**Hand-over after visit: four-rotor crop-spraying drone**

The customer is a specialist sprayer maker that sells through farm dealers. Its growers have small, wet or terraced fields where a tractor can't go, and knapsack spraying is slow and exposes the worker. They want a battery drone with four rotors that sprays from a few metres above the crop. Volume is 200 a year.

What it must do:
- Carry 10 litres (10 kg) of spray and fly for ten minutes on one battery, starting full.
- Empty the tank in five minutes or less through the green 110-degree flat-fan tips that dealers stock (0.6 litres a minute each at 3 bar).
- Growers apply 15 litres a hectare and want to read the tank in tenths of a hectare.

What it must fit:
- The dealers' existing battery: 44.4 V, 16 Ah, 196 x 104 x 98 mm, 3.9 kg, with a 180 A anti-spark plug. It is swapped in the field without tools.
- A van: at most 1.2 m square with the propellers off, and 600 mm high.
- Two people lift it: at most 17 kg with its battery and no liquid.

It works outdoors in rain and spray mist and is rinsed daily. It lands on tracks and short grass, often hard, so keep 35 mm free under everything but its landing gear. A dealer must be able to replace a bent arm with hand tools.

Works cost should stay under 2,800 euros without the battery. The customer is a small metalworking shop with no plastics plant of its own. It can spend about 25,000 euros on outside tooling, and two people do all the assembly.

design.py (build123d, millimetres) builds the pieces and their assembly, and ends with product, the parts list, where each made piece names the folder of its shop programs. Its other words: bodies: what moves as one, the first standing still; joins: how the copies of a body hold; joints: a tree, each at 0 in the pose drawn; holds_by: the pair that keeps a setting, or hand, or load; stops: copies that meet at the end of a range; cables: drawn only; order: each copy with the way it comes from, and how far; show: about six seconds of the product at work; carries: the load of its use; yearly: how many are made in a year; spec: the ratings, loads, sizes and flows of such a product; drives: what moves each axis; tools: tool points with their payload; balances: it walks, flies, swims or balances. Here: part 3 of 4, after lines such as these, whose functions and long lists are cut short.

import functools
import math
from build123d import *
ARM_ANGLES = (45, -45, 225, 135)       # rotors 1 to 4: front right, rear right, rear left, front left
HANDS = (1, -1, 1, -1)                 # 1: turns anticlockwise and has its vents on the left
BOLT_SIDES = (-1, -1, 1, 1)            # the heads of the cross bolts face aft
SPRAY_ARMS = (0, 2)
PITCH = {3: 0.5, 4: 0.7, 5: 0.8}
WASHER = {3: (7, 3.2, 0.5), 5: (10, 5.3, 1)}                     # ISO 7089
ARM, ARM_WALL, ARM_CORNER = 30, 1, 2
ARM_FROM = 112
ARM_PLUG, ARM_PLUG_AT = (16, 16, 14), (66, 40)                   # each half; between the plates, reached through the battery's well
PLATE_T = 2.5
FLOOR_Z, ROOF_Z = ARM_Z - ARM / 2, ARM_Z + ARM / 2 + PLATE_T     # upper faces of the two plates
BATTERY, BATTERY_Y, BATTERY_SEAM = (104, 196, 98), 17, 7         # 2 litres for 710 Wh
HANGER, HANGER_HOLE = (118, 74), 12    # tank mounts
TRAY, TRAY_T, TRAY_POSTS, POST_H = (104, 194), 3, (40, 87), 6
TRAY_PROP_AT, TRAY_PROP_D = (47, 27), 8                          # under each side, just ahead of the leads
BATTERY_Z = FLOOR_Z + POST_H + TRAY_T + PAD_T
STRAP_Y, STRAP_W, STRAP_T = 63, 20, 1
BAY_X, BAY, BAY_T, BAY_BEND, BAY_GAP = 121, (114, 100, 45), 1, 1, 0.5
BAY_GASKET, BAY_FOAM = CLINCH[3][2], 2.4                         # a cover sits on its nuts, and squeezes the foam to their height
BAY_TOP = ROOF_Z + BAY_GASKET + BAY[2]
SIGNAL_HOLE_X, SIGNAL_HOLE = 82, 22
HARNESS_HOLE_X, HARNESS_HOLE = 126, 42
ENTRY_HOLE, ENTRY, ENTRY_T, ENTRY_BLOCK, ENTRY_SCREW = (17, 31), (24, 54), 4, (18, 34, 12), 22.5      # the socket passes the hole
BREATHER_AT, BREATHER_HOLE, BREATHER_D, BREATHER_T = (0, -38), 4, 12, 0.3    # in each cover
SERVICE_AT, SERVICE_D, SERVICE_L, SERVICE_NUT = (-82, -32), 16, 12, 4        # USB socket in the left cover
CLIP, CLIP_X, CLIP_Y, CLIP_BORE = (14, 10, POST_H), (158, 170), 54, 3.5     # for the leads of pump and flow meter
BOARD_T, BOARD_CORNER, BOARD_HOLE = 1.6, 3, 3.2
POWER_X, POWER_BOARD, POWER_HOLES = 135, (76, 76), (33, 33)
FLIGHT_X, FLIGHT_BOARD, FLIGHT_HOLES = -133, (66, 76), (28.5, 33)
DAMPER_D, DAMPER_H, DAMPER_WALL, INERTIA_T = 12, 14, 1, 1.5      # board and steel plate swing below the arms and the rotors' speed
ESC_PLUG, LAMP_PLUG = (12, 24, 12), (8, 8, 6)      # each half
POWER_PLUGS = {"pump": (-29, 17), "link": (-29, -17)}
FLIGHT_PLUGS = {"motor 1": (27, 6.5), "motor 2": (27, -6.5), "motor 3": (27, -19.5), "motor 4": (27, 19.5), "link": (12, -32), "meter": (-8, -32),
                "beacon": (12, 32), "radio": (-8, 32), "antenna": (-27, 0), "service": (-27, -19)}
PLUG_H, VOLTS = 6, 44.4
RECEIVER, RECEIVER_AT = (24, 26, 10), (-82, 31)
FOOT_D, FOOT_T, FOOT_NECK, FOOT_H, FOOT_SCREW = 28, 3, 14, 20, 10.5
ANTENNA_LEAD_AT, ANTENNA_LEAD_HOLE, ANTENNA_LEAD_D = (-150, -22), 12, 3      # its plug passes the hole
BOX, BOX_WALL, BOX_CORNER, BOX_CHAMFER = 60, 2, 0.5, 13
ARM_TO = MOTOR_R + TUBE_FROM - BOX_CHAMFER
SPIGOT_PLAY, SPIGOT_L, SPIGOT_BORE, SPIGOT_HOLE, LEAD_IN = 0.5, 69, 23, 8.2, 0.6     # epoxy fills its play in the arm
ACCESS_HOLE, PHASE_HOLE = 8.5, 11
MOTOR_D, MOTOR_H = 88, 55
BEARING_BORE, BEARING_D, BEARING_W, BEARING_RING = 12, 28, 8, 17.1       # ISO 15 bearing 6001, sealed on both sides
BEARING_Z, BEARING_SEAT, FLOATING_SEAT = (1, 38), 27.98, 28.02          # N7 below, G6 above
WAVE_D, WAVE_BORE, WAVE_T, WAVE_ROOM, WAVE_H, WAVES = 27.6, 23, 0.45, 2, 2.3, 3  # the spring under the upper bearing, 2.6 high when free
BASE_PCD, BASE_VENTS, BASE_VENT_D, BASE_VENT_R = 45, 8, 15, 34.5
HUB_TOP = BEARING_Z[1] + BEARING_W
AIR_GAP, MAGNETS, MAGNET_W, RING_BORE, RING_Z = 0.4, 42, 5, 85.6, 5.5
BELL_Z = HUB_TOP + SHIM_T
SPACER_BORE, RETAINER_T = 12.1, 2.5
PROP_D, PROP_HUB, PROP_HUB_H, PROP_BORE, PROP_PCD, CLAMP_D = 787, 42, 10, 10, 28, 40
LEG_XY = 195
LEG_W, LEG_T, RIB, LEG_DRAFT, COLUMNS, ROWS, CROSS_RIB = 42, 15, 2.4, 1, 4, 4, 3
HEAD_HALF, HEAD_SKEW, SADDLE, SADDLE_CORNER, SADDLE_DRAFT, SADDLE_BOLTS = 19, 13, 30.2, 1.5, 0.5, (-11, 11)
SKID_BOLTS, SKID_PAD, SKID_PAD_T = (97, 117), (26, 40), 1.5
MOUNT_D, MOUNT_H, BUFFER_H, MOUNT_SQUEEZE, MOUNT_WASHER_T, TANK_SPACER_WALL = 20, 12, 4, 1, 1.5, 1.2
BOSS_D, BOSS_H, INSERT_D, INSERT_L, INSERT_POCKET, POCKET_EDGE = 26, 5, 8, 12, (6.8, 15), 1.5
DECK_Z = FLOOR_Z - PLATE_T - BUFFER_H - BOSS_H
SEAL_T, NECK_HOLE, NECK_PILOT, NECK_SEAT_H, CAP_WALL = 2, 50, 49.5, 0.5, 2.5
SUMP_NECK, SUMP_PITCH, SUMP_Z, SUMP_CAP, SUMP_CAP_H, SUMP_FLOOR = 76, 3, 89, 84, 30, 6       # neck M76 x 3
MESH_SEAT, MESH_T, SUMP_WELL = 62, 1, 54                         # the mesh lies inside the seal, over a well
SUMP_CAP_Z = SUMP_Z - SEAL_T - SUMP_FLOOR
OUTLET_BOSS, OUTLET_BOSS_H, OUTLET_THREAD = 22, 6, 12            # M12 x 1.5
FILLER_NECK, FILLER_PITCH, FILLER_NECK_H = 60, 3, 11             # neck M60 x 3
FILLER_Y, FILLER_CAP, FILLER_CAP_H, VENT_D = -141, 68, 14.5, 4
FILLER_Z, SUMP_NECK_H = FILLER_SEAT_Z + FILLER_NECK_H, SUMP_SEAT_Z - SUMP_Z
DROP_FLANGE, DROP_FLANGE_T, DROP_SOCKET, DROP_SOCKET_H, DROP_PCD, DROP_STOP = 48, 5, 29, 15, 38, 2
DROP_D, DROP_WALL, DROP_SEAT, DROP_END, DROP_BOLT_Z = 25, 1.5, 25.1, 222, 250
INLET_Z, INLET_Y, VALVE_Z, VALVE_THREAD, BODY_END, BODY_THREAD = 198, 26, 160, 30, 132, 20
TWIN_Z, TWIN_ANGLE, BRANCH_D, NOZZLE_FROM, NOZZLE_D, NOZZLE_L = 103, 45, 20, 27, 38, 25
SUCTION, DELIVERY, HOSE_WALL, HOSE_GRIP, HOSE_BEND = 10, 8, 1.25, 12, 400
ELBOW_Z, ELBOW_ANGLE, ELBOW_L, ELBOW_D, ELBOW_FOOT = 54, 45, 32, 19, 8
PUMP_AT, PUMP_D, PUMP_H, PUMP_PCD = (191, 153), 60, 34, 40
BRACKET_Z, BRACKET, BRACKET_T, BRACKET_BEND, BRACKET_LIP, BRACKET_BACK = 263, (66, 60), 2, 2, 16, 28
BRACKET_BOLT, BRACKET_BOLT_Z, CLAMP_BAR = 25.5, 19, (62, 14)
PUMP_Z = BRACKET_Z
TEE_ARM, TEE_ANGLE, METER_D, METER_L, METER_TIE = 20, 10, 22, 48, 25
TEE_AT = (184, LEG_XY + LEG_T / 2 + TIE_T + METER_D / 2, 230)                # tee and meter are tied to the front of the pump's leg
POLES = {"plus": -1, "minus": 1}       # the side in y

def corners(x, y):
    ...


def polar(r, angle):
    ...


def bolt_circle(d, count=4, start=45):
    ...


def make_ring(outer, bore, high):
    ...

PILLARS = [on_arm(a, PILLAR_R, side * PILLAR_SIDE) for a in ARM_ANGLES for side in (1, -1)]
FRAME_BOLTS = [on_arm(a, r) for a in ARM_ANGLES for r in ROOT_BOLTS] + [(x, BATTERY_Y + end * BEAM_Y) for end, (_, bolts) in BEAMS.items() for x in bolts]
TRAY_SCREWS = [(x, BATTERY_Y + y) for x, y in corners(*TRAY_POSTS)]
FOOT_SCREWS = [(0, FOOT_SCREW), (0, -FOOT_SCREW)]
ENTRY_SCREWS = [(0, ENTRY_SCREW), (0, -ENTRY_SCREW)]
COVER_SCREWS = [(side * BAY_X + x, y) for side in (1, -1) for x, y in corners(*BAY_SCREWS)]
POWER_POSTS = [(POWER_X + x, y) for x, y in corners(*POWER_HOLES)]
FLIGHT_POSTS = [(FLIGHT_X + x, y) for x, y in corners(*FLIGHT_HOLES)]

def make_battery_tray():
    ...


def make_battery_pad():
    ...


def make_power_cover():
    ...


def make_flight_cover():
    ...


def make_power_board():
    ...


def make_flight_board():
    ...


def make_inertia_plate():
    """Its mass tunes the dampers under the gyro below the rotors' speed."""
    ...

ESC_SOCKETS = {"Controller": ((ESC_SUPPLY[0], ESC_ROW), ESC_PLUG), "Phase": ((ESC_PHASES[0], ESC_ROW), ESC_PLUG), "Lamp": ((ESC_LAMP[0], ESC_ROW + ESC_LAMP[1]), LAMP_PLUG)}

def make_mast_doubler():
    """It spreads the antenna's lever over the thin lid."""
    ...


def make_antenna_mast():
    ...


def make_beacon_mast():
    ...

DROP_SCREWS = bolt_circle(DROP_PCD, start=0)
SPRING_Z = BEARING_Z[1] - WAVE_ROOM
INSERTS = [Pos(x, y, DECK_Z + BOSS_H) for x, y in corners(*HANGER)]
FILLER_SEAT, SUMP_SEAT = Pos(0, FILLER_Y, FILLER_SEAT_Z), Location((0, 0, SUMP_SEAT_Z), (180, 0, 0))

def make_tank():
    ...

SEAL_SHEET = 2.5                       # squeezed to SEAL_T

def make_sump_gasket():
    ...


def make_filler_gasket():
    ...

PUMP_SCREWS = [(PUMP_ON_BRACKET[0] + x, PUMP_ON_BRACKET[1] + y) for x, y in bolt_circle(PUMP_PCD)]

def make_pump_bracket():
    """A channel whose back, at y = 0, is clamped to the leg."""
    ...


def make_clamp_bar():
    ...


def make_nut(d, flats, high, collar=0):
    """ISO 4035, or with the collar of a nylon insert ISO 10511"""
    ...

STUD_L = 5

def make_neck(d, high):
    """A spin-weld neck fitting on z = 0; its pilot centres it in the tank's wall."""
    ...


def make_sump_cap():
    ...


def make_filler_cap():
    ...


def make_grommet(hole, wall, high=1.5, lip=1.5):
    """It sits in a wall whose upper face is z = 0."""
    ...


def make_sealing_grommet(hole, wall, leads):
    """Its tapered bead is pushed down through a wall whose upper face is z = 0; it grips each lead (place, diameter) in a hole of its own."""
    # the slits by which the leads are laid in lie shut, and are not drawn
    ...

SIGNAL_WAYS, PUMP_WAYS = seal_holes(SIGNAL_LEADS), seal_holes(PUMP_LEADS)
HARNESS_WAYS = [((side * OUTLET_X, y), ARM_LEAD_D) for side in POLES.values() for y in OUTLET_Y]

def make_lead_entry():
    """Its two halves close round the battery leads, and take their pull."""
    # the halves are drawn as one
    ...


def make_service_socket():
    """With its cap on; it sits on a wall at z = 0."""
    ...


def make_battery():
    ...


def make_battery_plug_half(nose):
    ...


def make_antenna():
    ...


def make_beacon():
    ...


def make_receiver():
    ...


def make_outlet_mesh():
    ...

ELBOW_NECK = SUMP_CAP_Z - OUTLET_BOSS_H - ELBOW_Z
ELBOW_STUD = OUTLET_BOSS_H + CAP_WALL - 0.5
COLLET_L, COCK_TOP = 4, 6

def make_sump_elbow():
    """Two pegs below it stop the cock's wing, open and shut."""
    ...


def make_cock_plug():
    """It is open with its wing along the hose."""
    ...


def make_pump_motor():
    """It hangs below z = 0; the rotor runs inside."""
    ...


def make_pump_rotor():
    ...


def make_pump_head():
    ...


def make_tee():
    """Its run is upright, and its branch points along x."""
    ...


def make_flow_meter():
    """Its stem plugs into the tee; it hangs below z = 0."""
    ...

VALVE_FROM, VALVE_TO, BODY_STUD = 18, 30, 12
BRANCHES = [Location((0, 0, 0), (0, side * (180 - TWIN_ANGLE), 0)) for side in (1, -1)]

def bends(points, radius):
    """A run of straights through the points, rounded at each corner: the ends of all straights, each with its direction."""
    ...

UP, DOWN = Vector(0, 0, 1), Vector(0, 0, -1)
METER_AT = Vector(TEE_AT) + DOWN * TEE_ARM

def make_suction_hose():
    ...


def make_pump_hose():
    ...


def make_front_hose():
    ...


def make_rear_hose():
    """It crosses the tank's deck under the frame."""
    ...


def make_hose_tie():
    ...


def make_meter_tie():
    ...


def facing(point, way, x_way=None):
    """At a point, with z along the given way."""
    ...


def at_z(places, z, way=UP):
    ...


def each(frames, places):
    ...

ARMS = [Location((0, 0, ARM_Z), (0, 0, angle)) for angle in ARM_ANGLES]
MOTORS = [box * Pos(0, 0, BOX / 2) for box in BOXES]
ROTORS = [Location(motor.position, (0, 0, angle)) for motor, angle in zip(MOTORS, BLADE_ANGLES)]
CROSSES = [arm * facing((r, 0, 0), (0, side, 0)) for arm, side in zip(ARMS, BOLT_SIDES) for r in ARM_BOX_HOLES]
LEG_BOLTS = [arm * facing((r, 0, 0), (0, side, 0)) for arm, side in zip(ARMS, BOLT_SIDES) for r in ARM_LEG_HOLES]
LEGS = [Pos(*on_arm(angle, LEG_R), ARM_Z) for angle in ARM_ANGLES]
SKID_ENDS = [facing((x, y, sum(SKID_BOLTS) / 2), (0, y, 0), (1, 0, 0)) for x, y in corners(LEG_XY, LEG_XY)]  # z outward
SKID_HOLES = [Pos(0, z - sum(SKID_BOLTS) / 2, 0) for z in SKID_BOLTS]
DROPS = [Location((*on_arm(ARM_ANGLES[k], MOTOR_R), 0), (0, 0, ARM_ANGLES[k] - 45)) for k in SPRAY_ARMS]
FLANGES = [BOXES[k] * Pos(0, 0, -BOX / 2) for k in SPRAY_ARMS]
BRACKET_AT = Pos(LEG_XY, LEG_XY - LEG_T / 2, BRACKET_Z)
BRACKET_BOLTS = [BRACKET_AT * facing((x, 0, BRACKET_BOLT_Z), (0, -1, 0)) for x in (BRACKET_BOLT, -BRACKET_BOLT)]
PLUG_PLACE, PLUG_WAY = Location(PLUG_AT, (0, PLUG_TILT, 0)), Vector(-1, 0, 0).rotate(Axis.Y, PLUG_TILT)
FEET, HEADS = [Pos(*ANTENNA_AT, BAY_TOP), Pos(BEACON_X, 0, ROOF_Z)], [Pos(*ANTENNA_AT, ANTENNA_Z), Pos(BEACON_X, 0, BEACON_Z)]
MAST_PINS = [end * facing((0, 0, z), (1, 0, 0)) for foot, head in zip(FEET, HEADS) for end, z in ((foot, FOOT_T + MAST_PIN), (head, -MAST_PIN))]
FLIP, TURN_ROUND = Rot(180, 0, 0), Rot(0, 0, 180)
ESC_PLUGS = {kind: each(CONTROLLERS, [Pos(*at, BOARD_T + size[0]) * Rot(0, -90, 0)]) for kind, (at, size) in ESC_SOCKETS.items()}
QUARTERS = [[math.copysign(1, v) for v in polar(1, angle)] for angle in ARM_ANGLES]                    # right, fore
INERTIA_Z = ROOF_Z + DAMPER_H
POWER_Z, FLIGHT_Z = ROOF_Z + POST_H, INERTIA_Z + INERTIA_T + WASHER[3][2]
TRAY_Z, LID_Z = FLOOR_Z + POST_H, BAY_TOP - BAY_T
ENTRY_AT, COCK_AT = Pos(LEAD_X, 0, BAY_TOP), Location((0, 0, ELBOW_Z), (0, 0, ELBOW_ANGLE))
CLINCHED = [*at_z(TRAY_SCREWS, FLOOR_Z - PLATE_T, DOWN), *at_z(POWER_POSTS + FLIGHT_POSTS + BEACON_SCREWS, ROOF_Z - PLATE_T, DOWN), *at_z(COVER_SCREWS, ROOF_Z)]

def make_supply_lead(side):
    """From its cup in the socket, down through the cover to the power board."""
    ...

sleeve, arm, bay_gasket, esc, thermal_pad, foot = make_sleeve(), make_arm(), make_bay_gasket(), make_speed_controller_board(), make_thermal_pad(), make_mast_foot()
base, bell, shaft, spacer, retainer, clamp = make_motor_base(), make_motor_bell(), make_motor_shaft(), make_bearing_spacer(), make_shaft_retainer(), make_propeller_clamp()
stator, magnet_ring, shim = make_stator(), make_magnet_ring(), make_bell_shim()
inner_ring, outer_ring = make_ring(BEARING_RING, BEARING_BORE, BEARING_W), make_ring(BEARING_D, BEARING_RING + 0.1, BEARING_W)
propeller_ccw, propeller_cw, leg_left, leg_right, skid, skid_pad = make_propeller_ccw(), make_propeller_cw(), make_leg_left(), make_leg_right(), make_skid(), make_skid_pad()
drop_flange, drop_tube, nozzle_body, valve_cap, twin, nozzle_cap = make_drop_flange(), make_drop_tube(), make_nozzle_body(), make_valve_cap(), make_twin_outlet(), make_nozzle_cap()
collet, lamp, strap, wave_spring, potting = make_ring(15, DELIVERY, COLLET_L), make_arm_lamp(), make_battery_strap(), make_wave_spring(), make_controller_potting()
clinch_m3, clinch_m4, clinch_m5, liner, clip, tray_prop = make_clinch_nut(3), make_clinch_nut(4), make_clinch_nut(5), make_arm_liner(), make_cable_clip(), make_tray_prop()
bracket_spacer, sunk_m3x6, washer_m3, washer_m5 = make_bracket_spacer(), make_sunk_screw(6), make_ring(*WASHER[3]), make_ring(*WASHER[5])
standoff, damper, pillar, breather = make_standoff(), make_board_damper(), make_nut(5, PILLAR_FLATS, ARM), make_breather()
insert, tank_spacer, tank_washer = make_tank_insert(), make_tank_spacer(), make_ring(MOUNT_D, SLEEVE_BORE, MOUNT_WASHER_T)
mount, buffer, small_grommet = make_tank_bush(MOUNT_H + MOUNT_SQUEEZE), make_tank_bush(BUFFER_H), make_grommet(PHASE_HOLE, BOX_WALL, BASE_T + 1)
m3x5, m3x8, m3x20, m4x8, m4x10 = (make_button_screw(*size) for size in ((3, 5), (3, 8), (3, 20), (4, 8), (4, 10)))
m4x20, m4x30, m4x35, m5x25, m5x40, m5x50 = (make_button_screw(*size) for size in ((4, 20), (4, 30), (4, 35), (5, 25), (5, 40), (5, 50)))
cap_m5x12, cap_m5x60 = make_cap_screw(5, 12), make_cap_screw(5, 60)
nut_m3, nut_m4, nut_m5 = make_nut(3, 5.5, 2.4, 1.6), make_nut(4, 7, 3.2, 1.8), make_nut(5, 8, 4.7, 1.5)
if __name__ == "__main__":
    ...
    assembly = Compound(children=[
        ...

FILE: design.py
        *[place * Pos(0, 0, z) * inner_ring for place in ROTORS for z in BEARING_Z],  # Bearing inner ring
        *[place * Pos(0, 0, SPRING_Z + WAVE_ROOM / 2) * wave_spring for place in MOTORS],  # Wave spring
        *[place * m4x10 for place in each(MOTORS, at_z(bolt_circle(BASE_PCD), -BOX_WALL, DOWN))],  # Motor screw, thread lock
        *[place * Pos(0, 0, BEARING_Z[0] + BEARING_W) * spacer for place in ROTORS],  # Bearing spacer
        *[place * Pos(0, 0, HUB_TOP) * shim for place in ROTORS],  # Bell shim
        *[place * Pos(0, 0, BELL_Z) * bell for place in ROTORS],  # Motor bell
        *[place * Pos(0, 0, RING_Z) * magnet_ring for place in ROTORS],  # Motor magnet ring
        *[place * shaft for place in ROTORS],  # Motor shaft
        *[place * Pos(0, 0, BEARING_Z[0] - RETAINER_T) * retainer for place in ROTORS],  # Shaft retainer
        *[place * Pos(0, 0, BEARING_Z[0] - RETAINER_T) * FLIP * cap_m5x12 for place in ROTORS],  # Retainer screw, thread lock
        *[place * Pos(0, 0, MOTOR_H) * propeller_ccw for place in ROTORS[0::2]],  # Propeller CCW
        *[place * Pos(0, 0, MOTOR_H) * propeller_cw for place in ROTORS[1::2]],  # Propeller CW
        *[place * Pos(0, 0, MOTOR_H + PROP_HUB_H) * clamp for place in ROTORS],  # Propeller clamp
        *[place * m4x20 for place in each(ROTORS, at_z(bolt_circle(PROP_PCD), MOTOR_H + PROP_HUB_H + PLATE_T))],  # Propeller screw, thread lock

        *[place * leg_left for place in LEGS[0::2]],  # Leg left
        *[place * leg_right for place in LEGS[1::2]],  # Leg right
        *[place * Pos(0, 0, HEAD_HALF) * washer_m5 for place in LEG_BOLTS + each(LEG_BOLTS, [FLIP])],  # Leg washer
        *[place * Pos(0, 0, HEAD_HALF + WASHER[5][2]) * m5x50 for place in LEG_BOLTS],  # Leg bolt
        *[place * FLIP * Pos(0, 0, HEAD_HALF + WASHER[5][2]) * nut_m5 for place in LEG_BOLTS],  # Leg nut
        *[Pos(x, 0, 0) * skid for x in (LEG_XY, -LEG_XY)],  # Skid
        *[place * Pos(0, 0, z) * skid_pad for place in SKID_ENDS for z in (LEG_T / 2, -LEG_T / 2 - SKID_PAD_T)],  # Skid pad
        *[place * Pos(0, 0, LEG_T / 2 + SKID_PAD_T) * m5x25 for place in each(SKID_ENDS, SKID_HOLES)],  # Skid bolt
        *[place * FLIP * Pos(0, 0, LEG_T / 2 + SKID_PAD_T) * nut_m5 for place in each(SKID_ENDS, SKID_HOLES)],  # Skid nut

        Pos(0, 0, 0) * make_tank(),  # Tank-1
        *[place * insert for place in INSERTS],  # Tank insert
        *[place * tank_spacer for place in at_z(corners(*HANGER), DECK_Z + BOSS_H)],  # Tank spacer
        *[place * buffer for place in at_z(corners(*HANGER), FLOOR_Z - PLATE_T, DOWN)],  # Tank buffer
        *[place * mount for place in at_z(corners(*HANGER), ROOF_Z)],  # Tank mount
        *[place * tank_washer for place in at_z(corners(*HANGER), ROOF_Z + MOUNT_H)],  # Tank washer
        *[place * cap_m5x60 for place in at_z(corners(*HANGER), ROOF_Z + MOUNT_H + MOUNT_WASHER_T)],  # Tank screw, thread lock
        FILLER_SEAT * make_neck(FILLER_NECK, FILLER_NECK_H),  # Filler neck-1
        SUMP_SEAT * make_neck(SUMP_NECK, SUMP_NECK_H),  # Sump neck-1
        Pos(0, FILLER_Y, FILLER_Z + SEAL_T + CAP_WALL) * FLIP * make_filler_cap(),  # Filler cap-1
        Pos(0, FILLER_Y, FILLER_Z + SEAL_T + CAP_WALL) * make_grommet(VENT_D, CAP_WALL),  # Vent valve-1
        Pos(0, FILLER_Y, FILLER_Z + SEAL_T - SEAL_SHEET) * make_filler_gasket(),  # Filler gasket-1
        Pos(0, 0, SUMP_CAP_Z) * make_sump_cap(),  # Sump cap-1
        Pos(0, 0, SUMP_CAP_Z + SUMP_FLOOR - MESH_T) * make_outlet_mesh(),  # Outlet mesh-1
        Pos(0, 0, SUMP_Z - SEAL_T) * make_sump_gasket(),  # Sump gasket-1
        COCK_AT * make_sump_elbow(),  # Sump elbow-1
        COCK_AT * make_cock_plug(),  # Cock plug-1
        COCK_AT * facing((ELBOW_L - COLLET_L, 0, 0), (1, 0, 0)) * make_ring(17, SUCTION, COLLET_L),  # Elbow collet-1

        BRACKET_AT * make_pump_bracket(),  # Pump bracket-1
        BRACKET_AT * facing((0, LEG_T, BRACKET_BOLT_Z), (0, 1, 0), (1, 0, 0)) * make_clamp_bar(),  # Clamp bar-1
        *[place * FLIP * bracket_spacer for place in BRACKET_BOLTS],  # Bracket spacer

        *[place * FLIP * Pos(0, 0, LEG_T + PLATE_T) * m4x30 for place in BRACKET_BOLTS],  # Bracket bolt
        *[place * Pos(0, 0, BRACKET_T) * nut_m4 for place in BRACKET_BOLTS],  # Bracket nut
        Pos(*PUMP_AT, PUMP_Z) * make_pump_motor(),  # Pump motor-1
        Pos(*PUMP_AT, PUMP_Z) * make_pump_rotor(),  # Pump rotor-1
        Pos(*PUMP_AT, PUMP_Z - PUMP_H) * make_pump_head(),  # Pump head-1
        *[BRACKET_AT * place * m4x8 for place in at_z(PUMP_SCREWS, BRACKET_T)],  # Pump screw, thread lock
        Location(TEE_AT, (0, 0, TEE_ANGLE)) * make_tee(),  # Tee-1
        Pos(METER_AT) * make_flow_meter(),  # Flow meter-1
        Pos(0, 0, 0) * make_meter_tie(),  # Meter tie-1
        Pos(0, 0, 0) * make_suction_hose(),  # Suction hose-1
        Pos(0, 0, 0) * make_pump_hose(),  # Pump hose-1
        Pos(0, 0, 0) * make_front_hose(),  # Front hose-1
        Pos(0, 0, 0) * make_rear_hose(),  # Rear hose-1
        Pos(0, 0, 0) * make_hose_tie(),  # Hose tie-1
        *[place * clinch_m4 for place in each(FLANGES, at_z(DROP_SCREWS, BOX_WALL))],  # Clinch nut
        *[place * drop_flange for place in FLANGES],  # Drop flange
        *[place * m4x10 for place in each(FLANGES, at_z(DROP_SCREWS, -DROP_FLANGE_T, DOWN))],  # Flange screw, thread lock
        *[place * Pos(0, 0, DROP_END) * drop_tube for place in DROPS],  # Drop tube
        *[place * Pos(0, 0, DROP_END) * nozzle_body for place in DROPS],  # Nozzle body
        *[place * facing((DROP_D / 2, 0, DROP_BOLT_Z), (1, 0, 0)) * m4x35 for place in DROPS],  # Drop bolt
        *[place * facing((-DROP_D / 2, 0, DROP_BOLT_Z), (-1, 0, 0)) * nut_m4 for place in DROPS],  # Drop nut
        *[place * facing((0, COLLET_L - INLET_Y, INLET_Z), (0, -1, 0)) * collet for place in DROPS],  # Inlet collet
        *[place * facing((0, -VALVE_FROM, VALVE_Z), (0, -1, 0)) * valve_cap for place in DROPS],  # Check valve cap
        *[place * Pos(0, 0, TWIN_Z) * twin for place in DROPS],  # Twin outlet
        *[place * Pos(0, 0, TWIN_Z) * branch * Pos(0, 0, NOZZLE_FROM) * nozzle_cap for place in DROPS for branch in BRANCHES],  # Nozzle

        *[place * standoff for place in at_z(TRAY_SCREWS, FLOOR_Z) + at_z(POWER_POSTS, ROOF_Z)],  # Standoff
        *[Pos(x, TRAY_PROP_AT[1], FLOOR_Z) * tray_prop for x in (TRAY_PROP_AT[0], -TRAY_PROP_AT[0])],  # Tray prop
        Pos(0, BATTERY_Y, TRAY_Z) * make_battery_tray(),  # Battery tray-1
        *[place * sunk_m3x6 for place in at_z(TRAY_SCREWS, TRAY_Z + TRAY_T)],  # Tray screw, thread lock
        Pos(0, BATTERY_Y, TRAY_Z + TRAY_T) * make_battery_pad(),  # Battery pad-1
        Pos(0, BATTERY_Y, BATTERY_Z) * make_battery(),  # Battery-1
        *[Pos(0, BATTERY_Y + y, TRAY_Z) * strap for y in (STRAP_Y, -STRAP_Y)],  # Battery strap
        PLUG_PLACE * make_battery_plug_half(True),  # Battery plug-1
        PLUG_PLACE * TURN_ROUND * make_battery_plug_half(False),  # Supply socket-1
        Pos(0, 0, 0) * make_supply_lead(POLES["plus"]),  # Supply lead plus-1
        Pos(0, 0, 0) * make_supply_lead(POLES["minus"]),  # Supply lead minus-1

        Pos(POWER_X, 0, POWER_Z) * make_power_board(),  # Power board-1
        *[place * damper for place in at_z(FLIGHT_POSTS, ROOF_Z)],  # Board damper
        Pos(FLIGHT_X, 0, INERTIA_Z) * make_inertia_plate(),  # Inertia plate-1
        *[place * washer_m3 for place in at_z(FLIGHT_POSTS, INERTIA_Z + INERTIA_T)],  # Board washer
        Pos(FLIGHT_X, 0, FLIGHT_Z) * make_flight_board(),  # Flight board-1
        *[place * m3x5 for place in at_z(POWER_POSTS, POWER_Z + BOARD_T)],  # Board screw, thread lock
        *[place * m3x8 for place in at_z(FLIGHT_POSTS, FLIGHT_Z + BOARD_T)],  # Damper screw, thread lock
        Pos(*RECEIVER_AT, ROOF_Z) * make_receiver(),  # Radio receiver-1
        Pos(-SIGNAL_HOLE_X, 0, ROOF_Z) * make_sealing_grommet(SIGNAL_HOLE, PLATE_T, SIGNAL_WAYS.values()),  # Signal grommet-1
        Pos(SIGNAL_HOLE_X, 0, ROOF_Z) * make_sealing_grommet(SIGNAL_HOLE, PLATE_T, PUMP_WAYS.values()),  # Pump grommet-1
        Pos(HARNESS_HOLE_X, 0, ROOF_Z) * make_sealing_grommet(HARNESS_HOLE, PLATE_T, HARNESS_WAYS),  # Harness grommet-1
        *[Location((x, CLIP_Y, FLOOR_Z), (0, 0, 90)) * clip for x in CLIP_X],  # Cable clip
        *[Pos(x, 0, ROOF_Z + (BAY_GASKET - BAY_FOAM) / 2) * bay_gasket for x in (BAY_X, -BAY_X)],  # Bay gasket
        Pos(BAY_X, 0, ROOF_Z + BAY_GASKET) * make_power_cover(),  # Power cover-1
        Pos(-BAY_X, 0, ROOF_Z + BAY_GASKET) * make_flight_cover(),  # Flight cover-1
        *[place * breather for place in at_z([(x + BREATHER_AT[0], BREATHER_AT[1]) for x in (BAY_X, -BAY_X)], LID_Z, DOWN)],  # Breather
        *[place * clinch_m3 for place in each([ENTRY_AT], at_z(ENTRY_SCREWS, -BAY_T, DOWN)) + each(FEET[:1], at_z(FOOT_SCREWS, -BAY_T - PLATE_T, DOWN))],  # Lid nut
        ENTRY_AT * make_lead_entry(),  # Lead grommet-1
        *[ENTRY_AT * place * m3x8 for place in at_z(ENTRY_SCREWS, ENTRY_T)],  # Entry screw, thread lock
        Pos(*ANTENNA_LEAD_AT, BAY_TOP) * make_sealing_grommet(ANTENNA_LEAD_HOLE, BAY_T, [((0, 0), ANTENNA_LEAD_D)]),  # Antenna grommet-1
        Pos(*SERVICE_AT, BAY_TOP) * make_service_socket(),  # Service socket-1
        Pos(*SERVICE_AT, LID_Z) * FLIP * make_nut(SERVICE_D, SERVICE_D + 4, SERVICE_NUT),  # Service nut-1
        *[place * m3x5 for place in at_z(COVER_SCREWS, ROOF_Z + BAY_GASKET + BAY_T)],  # Cover screw, thread lock
        *[place * foot for place in FEET],  # Mast foot
        *[place * m3x8 for place in each(FEET, at_z(FOOT_SCREWS, FOOT_T))],  # Foot screw, thread lock
        FEET[0] * Pos(0, 0, -BAY_T) * FLIP * make_mast_doubler(),  # Mast doubler-1
        *[place * Pos(0, 0, FOOT_NECK / 2) * m3x20 for place in MAST_PINS],  # Mast bolt
        *[place * FLIP * Pos(0, 0, FOOT_NECK / 2) * nut_m3 for place in MAST_PINS],  # Mast nut
        FEET[0] * Pos(0, 0, FOOT_T) * make_antenna_mast(),  # Antenna mast-1
        FEET[1] * Pos(0, 0, FOOT_T) * make_beacon_mast(),  # Beacon mast-1
        HEADS[0] * make_antenna(),  # Satellite antenna-1
        HEADS[1] * make_beacon(),  # Beacon-1
    ])


# ================================================================ product
def made(name, material, finish, **more):
    return name, {"folder": name.lower().replace(" ", "_"), "material": material, "finish": finish, **more}


def bought(name, what, finish=None, material=None, grams=None, **more):
    return name, {key: value for key, value in {"bought": what, "finish": finish, "material": material, "grams": grams, **more}.items() if value}


def thread(male, d, start, end, pitch=None):
    """A thread along z, or between two points."""
    start, end = ([0, 0, z] if isinstance(z, (int, float)) else list(z) for z in (start, end))
    return {"male": male, "d": d, "pitch": pitch or PITCH[d], "from": start, "to": end}


def post_threads(high):
    return [thread(True, 3, 0, -STUD_L), thread(False, 3, high, high - STUD_L)]


BAR, SHEET, PROFILE = "aluminium 6061-T6", "aluminium 5052-H32", "aluminium 6063-T6"
SILVER, BLACK, CREAM, MATT = "aluminium", "black anodised", "#ddd5ae plastic", "black plastic"
PUMP = "brushless motor with driver, 48 V 60 W, on a diaphragm pump of 3.5 L/min at 3 bar with a built-in bypass valve that opens at 4 bar"
MOTOR = "frameless outrunner motor 8125, 100 rpm/V, 3.0 N m, 2750 W peak"
BEARING = f"deep-groove ball bearing 6001-2RS C3, {BEARING_BORE} x {BEARING_D} x {BEARING_W}, greased"
HOLDER = "nozzle holder with diaphragm check valve and 8 mm push inlet"
COCK = "push-in swivel elbow M12 x 1.5 to 10 mm, with seal and quarter-turn plug cock"
VENTED_CAP = "tank cap M60 x 3 with a two-way silicone vent valve that opens at 10 mbar"
SERVICE = "USB-C panel socket M16 with nut, seal and cap, IP67"
STEEL, RED, DARK, AMBER = "stainless steel", "#c8281e rubber", "black rubber", "#e8922a plastic"

PIECES = dict([
    made("Bottom plate", BAR, SILVER), made("Top plate", BAR, SILVER), made("Sleeve", BAR, SILVER), made("Arm", PROFILE, SILVER), made("Cross tube", BAR, SILVER),
    made("Box tube left", BAR, SILVER), made("Box tube right", BAR, SILVER), made("Box root", BAR, SILVER), made("Box cap", BAR, SILVER), made("Vent panel", SHEET, SILVER),
    made("Motor base", BAR, BLACK), made("Motor bell", BAR, BLACK), made("Motor shaft", "stainless steel 303", STEEL), made("Bearing spacer", BAR, SILVER),
    made("Shaft retainer", "stainless steel 303", STEEL), made("Propeller clamp", BAR, BLACK),
    made("Leg left", "PA6-GF30", MATT), made("Leg right", "PA6-GF30", MATT), made("Skid", PROFILE, BLACK), made("Skid pad", SHEET, BLACK),
    made("Tank", "HDPE", CREAM), made("Filler gasket", "rubber EPDM", "black rubber"), made("Sump gasket", "rubber EPDM", "black rubber"),
    made("Pump bracket", SHEET, SILVER), made("Clamp bar", BAR, BLACK), made("Bracket spacer", BAR, BLACK),
    made("Drop flange", BAR, BLACK), made("Drop tube", BAR, BLACK),
    made("Battery tray", SHEET, SILVER), made("Battery pad", "foam", "black rubber"),
    made("Power cover", SHEET, SILVER), made("Flight cover", SHEET, SILVER), made("Bay gasket", "foam", "black rubber"),
    made("Mast foot", BAR, BLACK), made("Mast doubler", BAR, SILVER), made("Antenna mast", BAR, BLACK), made("Beacon mast", BAR, BLACK),
    made("Power board", "FR4", "green plastic"), made("Flight board", "FR4", "green plastic"), made("Speed controller board", "FR4", "green plastic"),
    made("Front tube", BAR, SILVER), made("Duct liner", "PET", "white plastic"), made("Bell shim", "stainless steel 303", STEEL),
    made("Tank spacer", BAR, SILVER), made("Inertia plate", "steel DC01", "zinc steel"),

    bought("Motor stator", MOTOR, "copper", "electrical steel M270-35A", 350),
    bought("Motor magnet ring", MOTOR, "blackened steel", "mild steel S235", 172),
    bought("Bearing outer ring", BEARING, "steel", "bearing steel 100Cr6"), bought("Bearing inner ring", BEARING, "steel", "bearing steel 100Cr6"),
    bought("Wave spring", f"wave spring washer {WAVE_D} x {WAVE_BORE} x {WAVE_T}, 60 N at {WAVE_ROOM} mm", STEEL, "stainless spring steel 301", flexible=True),
    bought("Propeller CCW", "carbon propeller 31 x 9.5 in, anticlockwise", "#161616 plastic", "carbon fibre", 120),
    bought("Propeller CW", "carbon propeller 31 x 9.5 in, clockwise", "#161616 plastic", "carbon fibre", 120),
    bought("Thermal pad", "silicone gap filler 3 W/mK, dispensed and cured in place", "grey rubber", "silicone", 16),
    bought("Controller potting", "silicone potting compound 0.8 W/mK, cast on the board in a form", "grey rubber", "silicone", 16),
    *(bought(f"{name} {half}", f"sealed {half}, keyed and latched, IP67, {what}", MATT, "PA6", grams) for name, what, grams in (
        ("Arm", "2 poles of 60 A and 2 for the throttle", 6), ("Controller", "2 poles of 60 A and 2 for the throttle", 6), ("Phase", "3 poles of 60 A", 6), ("Lamp", "2 poles of 1 A", 0.5))
      for half in ("socket", "plug")),
    bought("Arm lamp", "LED marker lamp 12 V 1 W, self-adhesive", "#f0d8c0 plastic", "PC", 6),
    bought("Battery", "lithium polymer battery 12S 44.4 V 16 Ah 25C, a soft pack in shrink sleeve and end plates, with protection board and thermistor", "#4a4034 plastic", "lithium polymer", 3900),
    bought("Battery strap", "hook-and-loop strap 20 x 500 with buckle", "black fabric", "webbing", 10, flexible=True),
    bought("Battery plug", "anti-spark plug QS8 180 A, keyed", AMBER, "PA6", 18),
    bought("Supply socket", "anti-spark socket QS8 180 A, keyed", AMBER, "PA6", 18),
    *(bought(f"Supply lead {pole}", "silicone wire 8 AWG, 200 C", finish, "copper", 18) for pole, finish in zip(POLES, (RED, DARK))),
    bought("Satellite antenna", "GNSS antenna with receiver and compass, 5 V 0.5 W", MATT, "ASA", 45),
    bought("Beacon", "three-colour status lamp 5 V 1 W with 2.4 GHz aerial", "#2a2a28 plastic", "PC", 15),
    bought("Radio receiver", "two-way radio 2.4 GHz with S.BUS and a serial data link, 5 V 0.5 W, and a remote with a display", MATT, "ABS", 12),
    bought("Pump motor", PUMP, MATT, BAR, 170, threads=[thread(False, 4, (x, y, 0), (x, y, -7)) for x, y in bolt_circle(PUMP_PCD)]),
    bought("Pump rotor", PUMP, STEEL, "mild steel S235", 70), bought("Pump head", PUMP, "#a8a890 plastic", "PA6-GF30", 87),
    bought("Flow meter", "turbine flow meter 0.3 to 6 L/min, 5 V pulse output, 8 mm ports", MATT, "acetal (POM)", 22),
    bought("Tee", "push-in tee 8 mm", "#b8b8b0 plastic", "acetal (POM)", 12),
    bought("Sump elbow", COCK, MATT, "acetal (POM)", 13, threads=[thread(True, OUTLET_THREAD, ELBOW_NECK, ELBOW_NECK + ELBOW_STUD, 1.5)]),
    bought("Cock plug", COCK, MATT, "acetal (POM)", 3), bought("Elbow collet", COCK, "#3848a8 plastic", "acetal (POM)", 1),
    bought("Meter tie", "cable tie 5 mm with a second loop, drawn tight on 22 mm", MATT, "PA6", flexible=True),
    bought("Hose tie", "cable tie 5 mm with a tight eye for a hose of 8 mm", MATT, "PA6", flexible=True),
    bought("Outlet mesh", "strainer disc 62 mm, 50 mesh on a backing weave", STEEL, "stainless steel 316", 6),
    *(bought(f"{name} hose", f"polyurethane hose {d} x {d - 2 * HOSE_WALL}", "#d8d8c8 plastic", "TPU", tube=d)
      for name, d in (("Suction", SUCTION), ("Pump", DELIVERY), ("Front", DELIVERY), ("Rear", DELIVERY))),
    bought("Nozzle body", HOLDER, MATT, "acetal (POM)", 48, threads=[thread(True, BODY_THREAD, BODY_END - DROP_END, BODY_END - DROP_END - BODY_STUD, 1.5),
                                                                   thread(True, VALVE_THREAD, (0, -VALVE_FROM, VALVE_Z - DROP_END), (0, -VALVE_TO, VALVE_Z - DROP_END), 2)]),
    bought("Inlet collet", HOLDER, "#3848a8 plastic", "acetal (POM)", 1),
    bought("Check valve cap", "check valve cap with diaphragm and spring, opens at 0.7 bar", "#d89830 plastic", "acetal (POM)", 12, threads=[thread(False, VALVE_THREAD, 0, VALVE_TO - VALVE_FROM, 2)]),
    bought("Twin outlet", "twin nozzle adapter 90 degrees for bayonet caps, with seals", MATT, "acetal (POM)", 24,
           threads=[thread(False, BODY_THREAD, BODY_END - TWIN_Z, BODY_END - TWIN_Z - BODY_STUD, 1.5)]),
    bought("Nozzle", "flat-fan tip 110-015, keyed in a winged bayonet cap with seal, 0.6 L/min at 3 bar", "#0c9058 plastic", "acetal (POM)", 9),
    bought("Filler neck", "moulded spin-weld neck fitting M60 x 3 for rotomoulded tanks", CREAM, "HDPE", threads=[thread(True, FILLER_NECK, FILLER_NECK_H, 0, FILLER_PITCH)]),
    bought("Sump neck", "moulded spin-weld neck fitting M76 x 3 for rotomoulded tanks", CREAM, "HDPE", threads=[thread(True, SUMP_NECK, SUMP_NECK_H, 0, SUMP_PITCH)]),
    bought("Filler cap", VENTED_CAP, MATT, "PP", threads=[thread(False, FILLER_NECK, FILLER_CAP_H, CAP_WALL, FILLER_PITCH)]),
    bought("Sump cap", "sprayer tank outlet cap M76 x 3 with a port M12 x 1.5, UV-stabilised", CREAM, "PP",
           threads=[thread(False, SUMP_NECK, SUMP_CAP_H, SUMP_FLOOR, SUMP_PITCH), thread(False, OUTLET_THREAD, -OUTLET_BOSS_H, CAP_WALL, 1.5)]),
    bought("Tank insert", "self-tapping threaded insert M5 x 12 for plastics, 8 mm outside", STEEL, "stainless steel 304",
           threads=[thread(False, 5, 0, -INSERT_L), thread(True, INSERT_D, 0, -INSERT_L, -1.5)]),
    bought("Tank mount", "rubber bush 20 x 8 x 13 with collar, 60 Shore A", "black rubber", "rubber EPDM", 4),
    bought("Tank buffer", "rubber bush 20 x 8 x 4 with collar, 60 Shore A", "black rubber", "rubber EPDM", 1.5),
    bought("Tank washer", "wide washer 5.3 x 20 x 1.5", STEEL, "stainless steel 304"),
    bought("Board damper", "hollow silicone damper 12 x 14, 0.3 N/mm each way, M3 stud and thread", "black rubber", "silicone", 2, threads=post_threads(DAMPER_H)),
    bought("Pillar", "hexagon spacer M5 x 30, 8 across flats, tapped through", SILVER, BAR, threads=[thread(False, 5, ARM, 0)]),
    bought("Standoff", "hexagon spacer M3 x 6, stud and thread", STEEL, "stainless steel 304", 1, threads=post_threads(POST_H)),
    # its lips lie shut, and are drawn as an open bore
    bought("Vent valve", VENTED_CAP, DARK, "silicone"),
    bought("Arm grommet", f"ribbed square grommet for a tube {ARM} x {ARM_WALL}", "black rubber", "TPE"),
    bought("Cable clip", "self-adhesive clip for a cable of 3.5 mm", MATT, "PA6"),
    bought("Tray prop", f"self-adhesive solid nylon spacer {TRAY_PROP_D} x {POST_H}", MATT, "PA6"),
    bought("Phase grommet", f"grommet for a hole of {PHASE_HOLE} mm in a wall of {BOX_WALL}", "black rubber", "rubber EPDM"),
    *(bought(f"{name} grommet", f"slit sealing grommet for a hole of {d} mm in a wall of {wall}, with {count} tight ways for leads, IP65", "black rubber", "rubber EPDM")
      for name, d, wall, count in (("Signal", SIGNAL_HOLE, PLATE_T, len(SIGNAL_WAYS)), ("Pump", SIGNAL_HOLE, PLATE_T, len(PUMP_WAYS)), ("Harness", HARNESS_HOLE, PLATE_T, len(HARNESS_WAYS)))),
    bought("Antenna grommet", f"slit sealing grommet for a hole of {ANTENNA_LEAD_HOLE} mm in a wall of {BAY_T} and a lead of {ANTENNA_LEAD_D}, IP65", "black rubber", "rubber EPDM"),
    bought("Lead grommet", "split cable entry with strain-relief clamp and seal for two leads of 6.5 mm, IP65", MATT, "PA6"),
    bought("Breather", "self-adhesive membrane vent 12 mm on a polyester carrier", "white plastic", "PET"),
    bought("Service socket", SERVICE, MATT, "PA6", threads=[thread(True, SERVICE_D, 0, -SERVICE_L, 1)]),
    bought("Service nut", SERVICE, MATT, "PA6", threads=[thread(False, SERVICE_D, 0, SERVICE_NUT, 1)]),
    bought("Board washer", "NYLON M3", "white plastic", "PA6"),
    *(bought(name, size, STEEL, "stainless steel 304") for size, names in {
        "ISO7380 M3x5": ["Controller screw, thread lock", "Board screw, thread lock", "Cover screw, thread lock"], "ISO10642 M3x6": ["Tray screw, thread lock"],
        "ISO7380 M3x8": ["Panel screw, thread lock", "Damper screw, thread lock", "Entry screw, thread lock", "Foot screw, thread lock"], "ISO7380 M3x20": ["Mast bolt"],
        "ISO7380 M4x8": ["Pump screw, thread lock"], "ISO7380 M4x10": ["Root screw, thread lock", "Flange screw, thread lock", "Motor screw, thread lock"],
        "ISO7380 M4x20": ["Propeller screw, thread lock"], "ISO7380 M4x30": ["Bracket bolt"], "ISO7380 M4x35": ["Drop bolt"], "ISO7380 M5x25": ["Skid bolt"],
        "ISO7380 M5x40": ["Box bolt", "Frame bolt, thread lock"], "ISO7380 M5x50": ["Leg bolt", "Pillar bolt"],
        "ISO4762 M5x12": ["Retainer screw, thread lock"], "ISO4762 M5x60": ["Tank screw, thread lock"], "ISO10511 M3": ["Mast nut"], "ISO10511 M4": ["Bracket nut", "Drop nut"],
        "ISO10511 M5": ["Frame nut", "Box nut", "Leg nut", "Skid nut"], "ISO7089 M5": ["Leg washer", "Box washer"],
        "CLINCH M3": ["Plate nut", "Controller nut", "Lid nut"], "CLINCH M4": ["Clinch nut"], "CLINCH M5": ["Floor nut"]}.items() for name in names),
])


def copies(piece, count=1, lot=0):
    """The names of one lot of a piece's copies."""
    name = piece if piece in PIECES else f"{piece}, thread lock"
    return [f"{name}-{lot * count + n + 1}" for n in range(count)]


def one(piece, k=0):
    return copies(piece, 1, k)[0]


def handed(piece, k, words=("left", "right")):
    return one(f"{piece} {words[k % 2]}", k // 2)


def put(names, way=UP, travel=40, **more):
    return {"put": [names] if isinstance(names, str) else names, "from": list(Vector(way)), "travel": travel, **more}


def first(*names):
    return {"put": list(names)}


def laid(name, how):
    return {"put": [name], "in_place": how}


def propeller(k):
    return handed("Propeller", k, ("CCW", "CW"))


SLEEVES, PLATE_NUTS = copies("Sleeve", len(FRAME_BOLTS + LEG_BOLTS + CROSSES)), copies("Plate nut", len(CLINCHED))
TRAY_NUTS, BOARD_NUTS, COVER_NUTS = PLATE_NUTS[:4], PLATE_NUTS[4:-len(COVER_SCREWS)], PLATE_NUTS[-len(COVER_SCREWS):]
FLOOR_NUTS, FRAME_SCREWS = copies("Floor nut", len(FRAME_BOLTS)), copies("Frame bolt", len(FRAME_BOLTS))
TUBE_BOLTS = {"Front tube-1": slice(8, 11), "Cross tube-1": slice(11, 14)}


def arm_sleeves(k):
    """Those of the root, the leg and the box."""
    return [SLEEVES[start + 2 * k:][:2] for start in (0, len(FRAME_BOLTS), len(FRAME_BOLTS + LEG_BOLTS))]


def arm_steps(k):
    """Motor, box and arm of rotor k, each built aside; then the arm slides in between the plates, and is bolted and plugged."""
    # a lead is drawn past the sleeves before its contacts are clipped into their plug; the gap filler goes in as a paste
    out, left = Vector(*polar(1, ARM_ANGLES[k])), Vector(*polar(1, ARM_ANGLES[k] + 90))
    vents, heads, (right, fore) = left * HANDS[k], left * BOLT_SIDES[k], QUARTERS[k]
    lower, upper = zip(copies("Bearing outer ring", 2, k), copies("Bearing inner ring", 2, k))
    root_screws, (root_sleeves, leg_sleeves, box_sleeves) = copies("Root screw", 4, k), arm_sleeves(k)
    clinch_nuts = [{"put": copies("Clinch nut", 4, k // 2), "path": [[0, 0, 10], list(out * 90)]}] if k in SPRAY_ARMS else []
    return [
        {"group": f"bell {k + 1}", "steps": [first(one("Motor bell", k)), put(one("Motor shaft", k), UP, 60), put(one("Motor magnet ring", k), DOWN, 60)]},
        {"group": f"motor {k + 1}", "steps": [
            first(one("Motor base", k)), put(list(lower), DOWN, 20), put(one("Bearing spacer", k)), put(one("Wave spring", k), UP, 20), put(list(upper), UP, 20),
            put(one("Motor stator", k)), put(one("Bell shim", k), UP, 10), put(f"@bell {k + 1}", UP, 60), put(one("Shaft retainer", k), DOWN, 10), put(one("Retainer screw", k), DOWN, 20)]},
        {"group": f"controller {k + 1}", "steps": [
            first(one("Speed controller board", k)), put([one(f"{kind} socket", k) for kind in ESC_SOCKETS], vents, 20), laid(one("Controller potting", k), "poured")]},
        {"group": f"cap {k + 1}", "steps": [first(one("Box cap", k)), put(one("Arm lamp", k), out, 10)]},
        {"group": f"box {k + 1}", "steps": [
            first(handed("Box tube", k)), *clinch_nuts, put(copies("Controller nut", 4, k), vents, 70), put(one("Phase grommet", k), UP, 10), put(f"@motor {k + 1}", UP, 20), put(copies("Motor screw", 4, k), DOWN, 80),
            laid(one("Thermal pad", k), "poured"), {"put": [f"@controller {k + 1}"], "path": [list(vents), list(out * 110)]}, put(copies("Controller screw", 4, k), vents, 70),
            put(one("Box root", k), -out, 20), put(root_screws[:2], UP, 60), put(root_screws[2:], DOWN, 20), put(f"@cap {k + 1}", out, 20)]},
        {"group": f"arm {k + 1}", "steps": [
            first(one("Arm", k)), put(one("Arm grommet", k), -out, 20), put(root_sleeves), put(leg_sleeves, heads), put(handed("Leg", k), DOWN),
            put(copies("Leg washer", 2, k), heads, 10), put(copies("Leg bolt", 2, k), heads, 60), put(copies("Leg washer", 2, k + 4), -heads, 20), put(copies("Leg nut", 2, k), -heads, 20),
            put(f"@box {k + 1}", out, 80), put(box_sleeves, heads), put(copies("Box bolt", 2, k), heads, 50), put(copies("Box washer", 2, k), -heads, 20), put(copies("Box nut", 2, k), -heads, 20),
            put([one(f"{kind} plug", k) for kind in ESC_SOCKETS], vents, 60), put(one("Vent panel", k), vents, 20), put(copies("Panel screw", 4, k), vents, 20)]},
        put(f"@arm {k + 1}", out, 130), put(FRAME_SCREWS[2 * k:][:2], UP, 60),
        {"put": [one("Arm plug", k)], "path": [[0, 10 * fore, 0], [0, 0, 12], [-30 * right, 0, 0], [0, 0, 50]]}]


def tube_steps(name, way):
    return [{"group": name[:-2].lower(), "steps": [first(name), put(SLEEVES[TUBE_BOLTS[name]])]}, put(f"@{name[:-2].lower()}", (0, way, 0), 100), put(FRAME_SCREWS[TUBE_BOLTS[name]], UP, 60)]


def mast_steps(k, mast, head):
    return [put(one("Mast foot", k), UP, 20), put(copies("Foot screw", 2, k)), put(mast), put(head),
            put(copies("Mast bolt", 2, k), (1, 0, 0), 30), put(copies("Mast nut", 2, k), (-1, 0, 0), 10)]


def skid_steps(k):
    outward = Vector(0, corners(1, 1)[k][1], 0)
    outer, inner = copies("Skid pad", 2, k)
    return [put(outer, outward, 20), put(copies("Skid bolt", 2, k), outward, 40), put(inner, -outward, 20), put(copies("Skid nut", 2, k), -outward, 20)]


def drop_steps(k):
    sign = 1 - 2 * k
    branches = [Vector(sign * side, 0, -1).normalized() for side in (1, -1)]
    return [
        {"group": f"nozzles {k + 1}", "steps": [
            first(one("Nozzle body", k), one("Inlet collet", k)), put(one("Check valve cap", k), (0, -sign, 0), 20), put(one("Twin outlet", k), DOWN, 20),
            *(put(name, way, 20, turn={"at": list((DROPS[k] * Pos(0, 0, TWIN_Z)).position), "axis": list(way), "angle": 90}) for name, way in zip(copies("Nozzle", 2, k), branches))]},
        {"group": f"drop tube {k + 1}", "steps": [first(one("Drop flange", k)), put(one("Drop tube", k), DOWN, 20)]},
        put(f"@drop tube {k + 1}", DOWN, 20), put(copies("Flange screw", 4, k), DOWN, 100), put(f"@nozzles {k + 1}", DOWN, 50),
        put(one("Drop bolt", k), (sign, 0, 0)), put(one("Drop nut", k), (-sign, 0, 0), 20)]


ORDER = [
    first("Bottom plate-1"), put(TRAY_NUTS + FLOOR_NUTS, DOWN, 10), put("Duct liner-1", UP, 10), put(copies("Cable clip", 2) + copies("Tray prop", 2) + copies("Arm socket", 4), UP, 10),
    put(copies("Standoff", 4)), put("Battery tray-1"), put(copies("Tray screw", 4)), put("Battery pad-1"),
    # the pillars' bolts stand in the bottom plate first and guide the top plate; their nuts are tightened when the arms are in
    put(copies("Pillar bolt", len(PILLARS)), DOWN, 60), put(copies("Pillar", len(PILLARS)), UP, 60),
    {"group": "roof", "steps": [first("Top plate-1"), put(BOARD_NUTS, DOWN, 10), put(COVER_NUTS, UP, 10), put(["Signal grommet-1", "Pump grommet-1", "Harness grommet-1"], UP, 10)]},
    put("@roof", UP, 100), put(copies("Frame nut", len(PILLARS)), UP, 20), *tube_steps("Front tube-1", 1), *tube_steps("Cross tube-1", -1),
    *(step for k in range(4) for step in arm_steps(k)),
    {"group": "tank", "steps": [
        first("Tank-1"), put("Filler neck-1", UP, 10), put("Sump neck-1", DOWN, 10), put(copies("Tank insert", 4), UP, 70), put("Sump gasket-1", DOWN, 10), put("Outlet mesh-1", DOWN, 10),
        put("Sump cap-1", DOWN), put(["Sump elbow-1", "Cock plug-1", "Elbow collet-1"], DOWN, 20)]},
    put(copies("Tank buffer", 4), DOWN, 10), put(copies("Tank mount", 4), UP, 10), put("@tank", DOWN, 280), put(copies("Tank spacer", 4), UP, 60), put(copies("Tank washer", 4), UP, 10),
    put(copies("Tank screw", 4), UP, 70), put(copies("Skid", 2), DOWN, 60),
    *(step for k in range(4) for step in skid_steps(k)),
    *mast_steps(1, "Beacon mast-1", "Beacon-1"),
    # the power board comes with its leads and their sockets, which pass the hole under it and the one in its cover
    put(copies("Standoff", 4, 1) + copies("Board damper", 4), UP, 20), put("Inertia plate-1"), put(copies("Board washer", 4), UP, 10),
    put(["Power board-1", "Flight board-1", "Radio receiver-1"]), put(copies("Board screw", 4) + copies("Damper screw", 4), UP, 20), put(copies("Bay gasket", 2)),
    {"group": "power lid", "steps": [first("Power cover-1"), put([*copies("Lid nut", 2), one("Breather")], DOWN, 50)]},
    {"group": "doubler", "steps": [first("Mast doubler-1"), put(copies("Lid nut", 2, 1), DOWN, 10)]},
    {"group": "flight lid", "steps": [
        first("Flight cover-1"), put("@doubler", DOWN, 50), put(one("Breather", 1), DOWN, 50), put(["Antenna grommet-1", "Service socket-1"], UP, 20), put("Service nut-1", DOWN, 50),
        *mast_steps(0, "Antenna mast-1", "Satellite antenna-1")]},
    {"put": ["@power lid"], "path": [[0, 0, 60], [-40, 0, 60]]}, put("@flight lid", UP, 60), put(copies("Cover screw", 8), UP, 60), put("Lead grommet-1", UP, 10), put(copies("Entry screw", 2), UP, 20),
    {"group": "pump", "steps": [first("Pump motor-1", "Pump rotor-1", "Pump head-1"), put("Pump bracket-1"), put(copies("Pump screw", 4))]},
    {"put": ["@pump"], "path": [[0, -2, 0], [120, -2, 0]]}, put(copies("Bracket spacer", 2), (0, 1, 0)), put("Clamp bar-1", (0, 1, 0)), put(copies("Bracket bolt", 2), (0, 1, 0)),
    {"put": copies("Bracket nut", 2), "path": [[0, -12, 0], [0, -12, 12]]},
    *(step for k in range(2) for step in drop_steps(k)),
    laid("Suction hose-1", "threaded"), laid("Pump hose-1", "threaded"), put("Flow meter-1", UP, 20), laid("Meter tie-1", "tied"), put("Tee-1", UP, 20),
    laid("Front hose-1", "threaded"), laid("Rear hose-1", "threaded"), laid("Hose tie-1", "tied"),
    {"group": "filler lid", "steps": [first("Filler cap-1", "Vent valve-1"), put("Filler gasket-1", DOWN, 30)]}, put("@filler lid", UP, 30),
    put("Battery-1", UP, 120), *(laid(name, "wound") for name in copies("Battery strap", 2)),
    # these leads and their socket come with the power board, and the split entry is closed round them
    *(laid(f"Supply lead {pole}-1", "threaded") for pole in POLES), put("Supply socket-1", PLUG_WAY, 20), put("Battery plug-1", PLUG_WAY, 20),
    *(step for k in range(4) for step in (put(propeller(k)), put(one("Propeller clamp", k)), put(copies("Propeller screw", 4, k)))),
]


def rotor_body(k):
    return [*(one(piece, k) for piece in ("Motor bell", "Motor magnet ring", "Motor shaft", "Bearing spacer", "Bell shim", "Shaft retainer", "Retainer screw", "Propeller clamp")),
            *copies("Bearing inner ring", 2, k), propeller(k), *copies("Propeller screw", 4, k)]


def rotor_joins(k):
    # the gap filler and the lamp stick by themselves, with no glue added
    return [[one("Bearing outer ring", 2 * k), one("Motor base", k), "press"],
            [one("Motor stator", k), one("Motor base", k), "glue"], [one("Motor magnet ring", k), one("Motor bell", k), "glue"], [one("Motor shaft", k), one("Motor bell", k), "press"],
            [one("Arm lamp", k), one("Box cap", k), "glue"], [one("Thermal pad", k), handed("Box tube", k), "glue"], [one("Arm grommet", k), one("Arm", k), "press"],
            *([nut, handed("Box tube", k), "press"] for nut in copies("Controller nut", 4, k)),
            [one("Box root", k), one("Arm", k), "glue"], *([sleeve, one("Arm", k), "glue"] for sleeve in arm_sleeves(k)[0]),
            [one("Controller potting", k), one("Speed controller board", k), "glue"], *([one(f"{kind} socket", k), one("Speed controller board", k), "solder"] for kind in ESC_SOCKETS),
            [one("Arm socket", k), "Bottom plate-1", "glue"],                    # on foam tape
            # each plug is held by its seal and a latch, and is let go by hand
            *([one(f"{kind} plug", k), one(f"{kind} socket", k), "press"] for kind in (*ESC_SOCKETS, "Arm"))]

JOINS = [
    *(join for k in range(4) for join in rotor_joins(k)),
    *([nut, one("Box tube left", k), "press"] for k in range(2) for nut in copies("Clinch nut", 4, k)),
    *([nut, "Bottom plate-1", "press"] for nut in TRAY_NUTS + FLOOR_NUTS), *([nut, "Top plate-1", "press"] for nut in BOARD_NUTS + COVER_NUTS),
    *([piece, "Bottom plate-1", "glue"] for piece in copies("Cable clip", 2) + copies("Tray prop", 2)), ["Mast doubler-1", "Flight cover-1", "glue"],
    *([one("Drop tube", k), one("Drop flange", k), "glue"] for k in range(2)),
    *([sleeve, tube, "glue"] for tube, bolts in TUBE_BOLTS.items() for sleeve in SLEEVES[bolts]),
    *([nut, lid, "press"] for k, lid in enumerate(("Power cover-1", "Mast doubler-1")) for nut in copies("Lid nut", 2, k)),
    ["Duct liner-1", "Bottom plate-1", "glue"], ["Breather-1", "Power cover-1", "glue"], ["Breather-2", "Flight cover-1", "glue"],      # self-adhesive
    *([neck, "Tank-1", "weld"] for neck in ("Filler neck-1", "Sump neck-1")),      # spin welds
    # the leads' bare ends, in the board's holes and the socket's cups, are not drawn
    *([f"Supply lead {pole}-1", other, "solder"] for pole in POLES for other in ("Power board-1", "Supply socket-1")),
    *([f"Supply lead {pole}-1", "Lead grommet-1", "clamp"] for pole in POLES),
    ["Hose tie-1", "Leg left-2", "tie"], ["Hose tie-1", "Rear hose-1", "press"], ["Meter tie-1", "Leg left-1", "tie"], ["Meter tie-1", "Flow meter-1", "tie"],
    *([f"{name} grommet-1", "Top plate-1", "press"] for name in ("Signal", "Pump", "Harness")), ["Antenna grommet-1", "Flight cover-1", "press"],
    # a cap hangs on its lugs, and its seal keeps it from turning back
    *([cap, one("Twin outlet", k), "press"] for k in range(2) for cap in copies("Nozzle", 2, k)),
    # the straps close by buckle and hook-and-loop
    *([strap, other, "tie"] for strap in copies("Battery strap", 2) for other in ("Battery-1", "Battery tray-1")),
    ["Battery pad-1", "Battery tray-1", "glue"], ["Radio receiver-1", "Top plate-1", "glue"],        # self-adhesive foam and foam tape
    ["Battery plug-1", "Supply socket-1", "press"],                              # its sprung contacts hold it, and it is pulled by hand
    ["Antenna mast-1", "Mast foot-1", "glue"], ["Beacon mast-1", "Mast foot-2", "glue"],
    # the hoses and the stems of meter and elbow are held and sealed by the fittings' collets and O-rings, and can be let go
    *([f"{hose} hose-1", fitting, "press"] for hose, fittings in (("Suction", ("Sump elbow-1", "Pump head-1")), ("Pump", ("Pump head-1", "Flow meter-1")),
                                                                  ("Front", ("Tee-1", "Nozzle body-1")), ("Rear", ("Tee-1", "Nozzle body-2"))) for fitting in fittings),
    ["Flow meter-1", "Tee-1", "press"],
]

# Rails:
#   44.4 V, 81 A in a loaded hover and 180 A at full thrust: battery - 8 AWG leads - anti-spark plug - clamped entry - power board.
#     Four outlets, 20 A in hover and 45 A at full thrust: 12 AWG pair - arm plug - pair in the arm - controller plug - speed controller - phase plug - three 14 AWG leads - stator.
#     They have no fuse, which could stop a rotor in flight: each controller limits its current by its shunt, and the leads lie on a liner and on smooth sleeves.
#     Pump outlet, 1.4 A behind a 3 A fuse in a holder: pump lead (supply and speed pulse) - the pump's own driver.
#   12 V, 0.2 A, made on each speed controller: its gate drivers, and behind a resistor and a resetting fuse the arm lamp, by the lamp lead.
#   5 V, 0.6 A of 1 A, made on the power board behind a 1 A fuse: link lead (with battery sense and pump pulse) - flight board, and from its plugs, each behind a
#     current-limited regulator of its own, the satellite antenna (serial and compass), the radio (S.BUS and data link), the beacon (three colours) and the flow meter (pulses).
#   Service: USB socket in the flight cover - service lead - flight board, for routes, settings and the log.
#   Throttle: flight board - signal lead, through the same plugs as the pair - speed controller, which reads the rotor's place from the windings and reports its current back.
#   Compass: the battery leads lie together at the pack's far end, and give it 5 uT in hover; the flight board takes that off by the reported current.
#   Stop: the pilot disarms by radio; the battery plug cuts all drives.
DUCT_Z, LOOP_Z = FLOOR_Z + POST_H / 2, BAY_TOP - 10
LANES = {"plus": 2.5, "minus": 7.5, "throttle": 11.5, "link": -15, "meter": 15, "beacon": 18.3, "aerial": 20.4}      # y under the tray


def cable(d, finish, points, radius=None):
    return {"d": d, "finish": finish, "through": [["frame", list(point), list(way)] for point, way in bends(points, radius or 3.3 * d)]}


def spot(frame, *point):
    return (frame * Pos(*point)).position


def plug_face(k, end, across, high):
    """A place on the inner (-1) or outer (1) end of arm k's plug; or, past 1, that far on."""
    right, fore = QUARTERS[k]
    return right * (ARM_PLUG_AT[0] + across), fore * (ARM_PLUG_AT[1] + end * ARM_PLUG[0]), FLOOR_Z + ARM_PLUG[2] / 2 + high


def along_arm(k, across, high, pin):
    """From the plug of arm k, past its sleeves, to the plug on its speed controller."""
    right, fore = QUARTERS[k]
    side, level = -math.copysign(7.5, across) * right * fore, math.copysign(7, high)
    near = side * 0.35 * (high < 0)
    return [plug_face(k, 1, across, high), plug_face(k, 1.6, across, high), spot(ARMS[k], ARM_FROM + 8, side, level), spot(ARMS[k], ARM_TO - 2 * SPIGOT_L, side, level),
            spot(ARMS[k], ARM_TO - SPIGOT_L - 16, near, level), spot(ARMS[k], ARM_TO - 20, near, level), spot(ESC_PLUGS["Controller"][k], ESC_PLUG[0] / 2 + high / 2, pin, ESC_PLUG[2] / 2)]


def from_plug(board_x, board_z, plug, hole):
    """Up from a board's plug, and over to a place beside it."""
    x, y = board_x + plug[0], plug[1]
    return [(x, y, board_z + BOARD_T + PLUG_H), (x, y, LOOP_Z), (*hole, LOOP_Z)]


def signal_hole(lead):
    (x, y), _ = SIGNAL_WAYS[lead]
    return x - SIGNAL_HOLE_X, y


def from_flight(lead, z=DUCT_Z):
    return [*from_plug(FLIGHT_X, FLIGHT_Z, FLIGHT_PLUGS[lead], signal_hole(lead)), (*signal_hole(lead), z)]


def from_power(lead, z=DUCT_Z):
    (x, y), _ = PUMP_WAYS[lead]
    return [*from_plug(POWER_X, POWER_Z, POWER_PLUGS[lead], (SIGNAL_HOLE_X + x, y)), (SIGNAL_HOLE_X + x, y, z)]


def duct(lane, way=1):
    """Under the battery tray."""
    return [(-way * (TRAY[0] / 2 - 6), lane, DUCT_Z), (way * (TRAY[0] / 2 - 6), lane, DUCT_Z)]
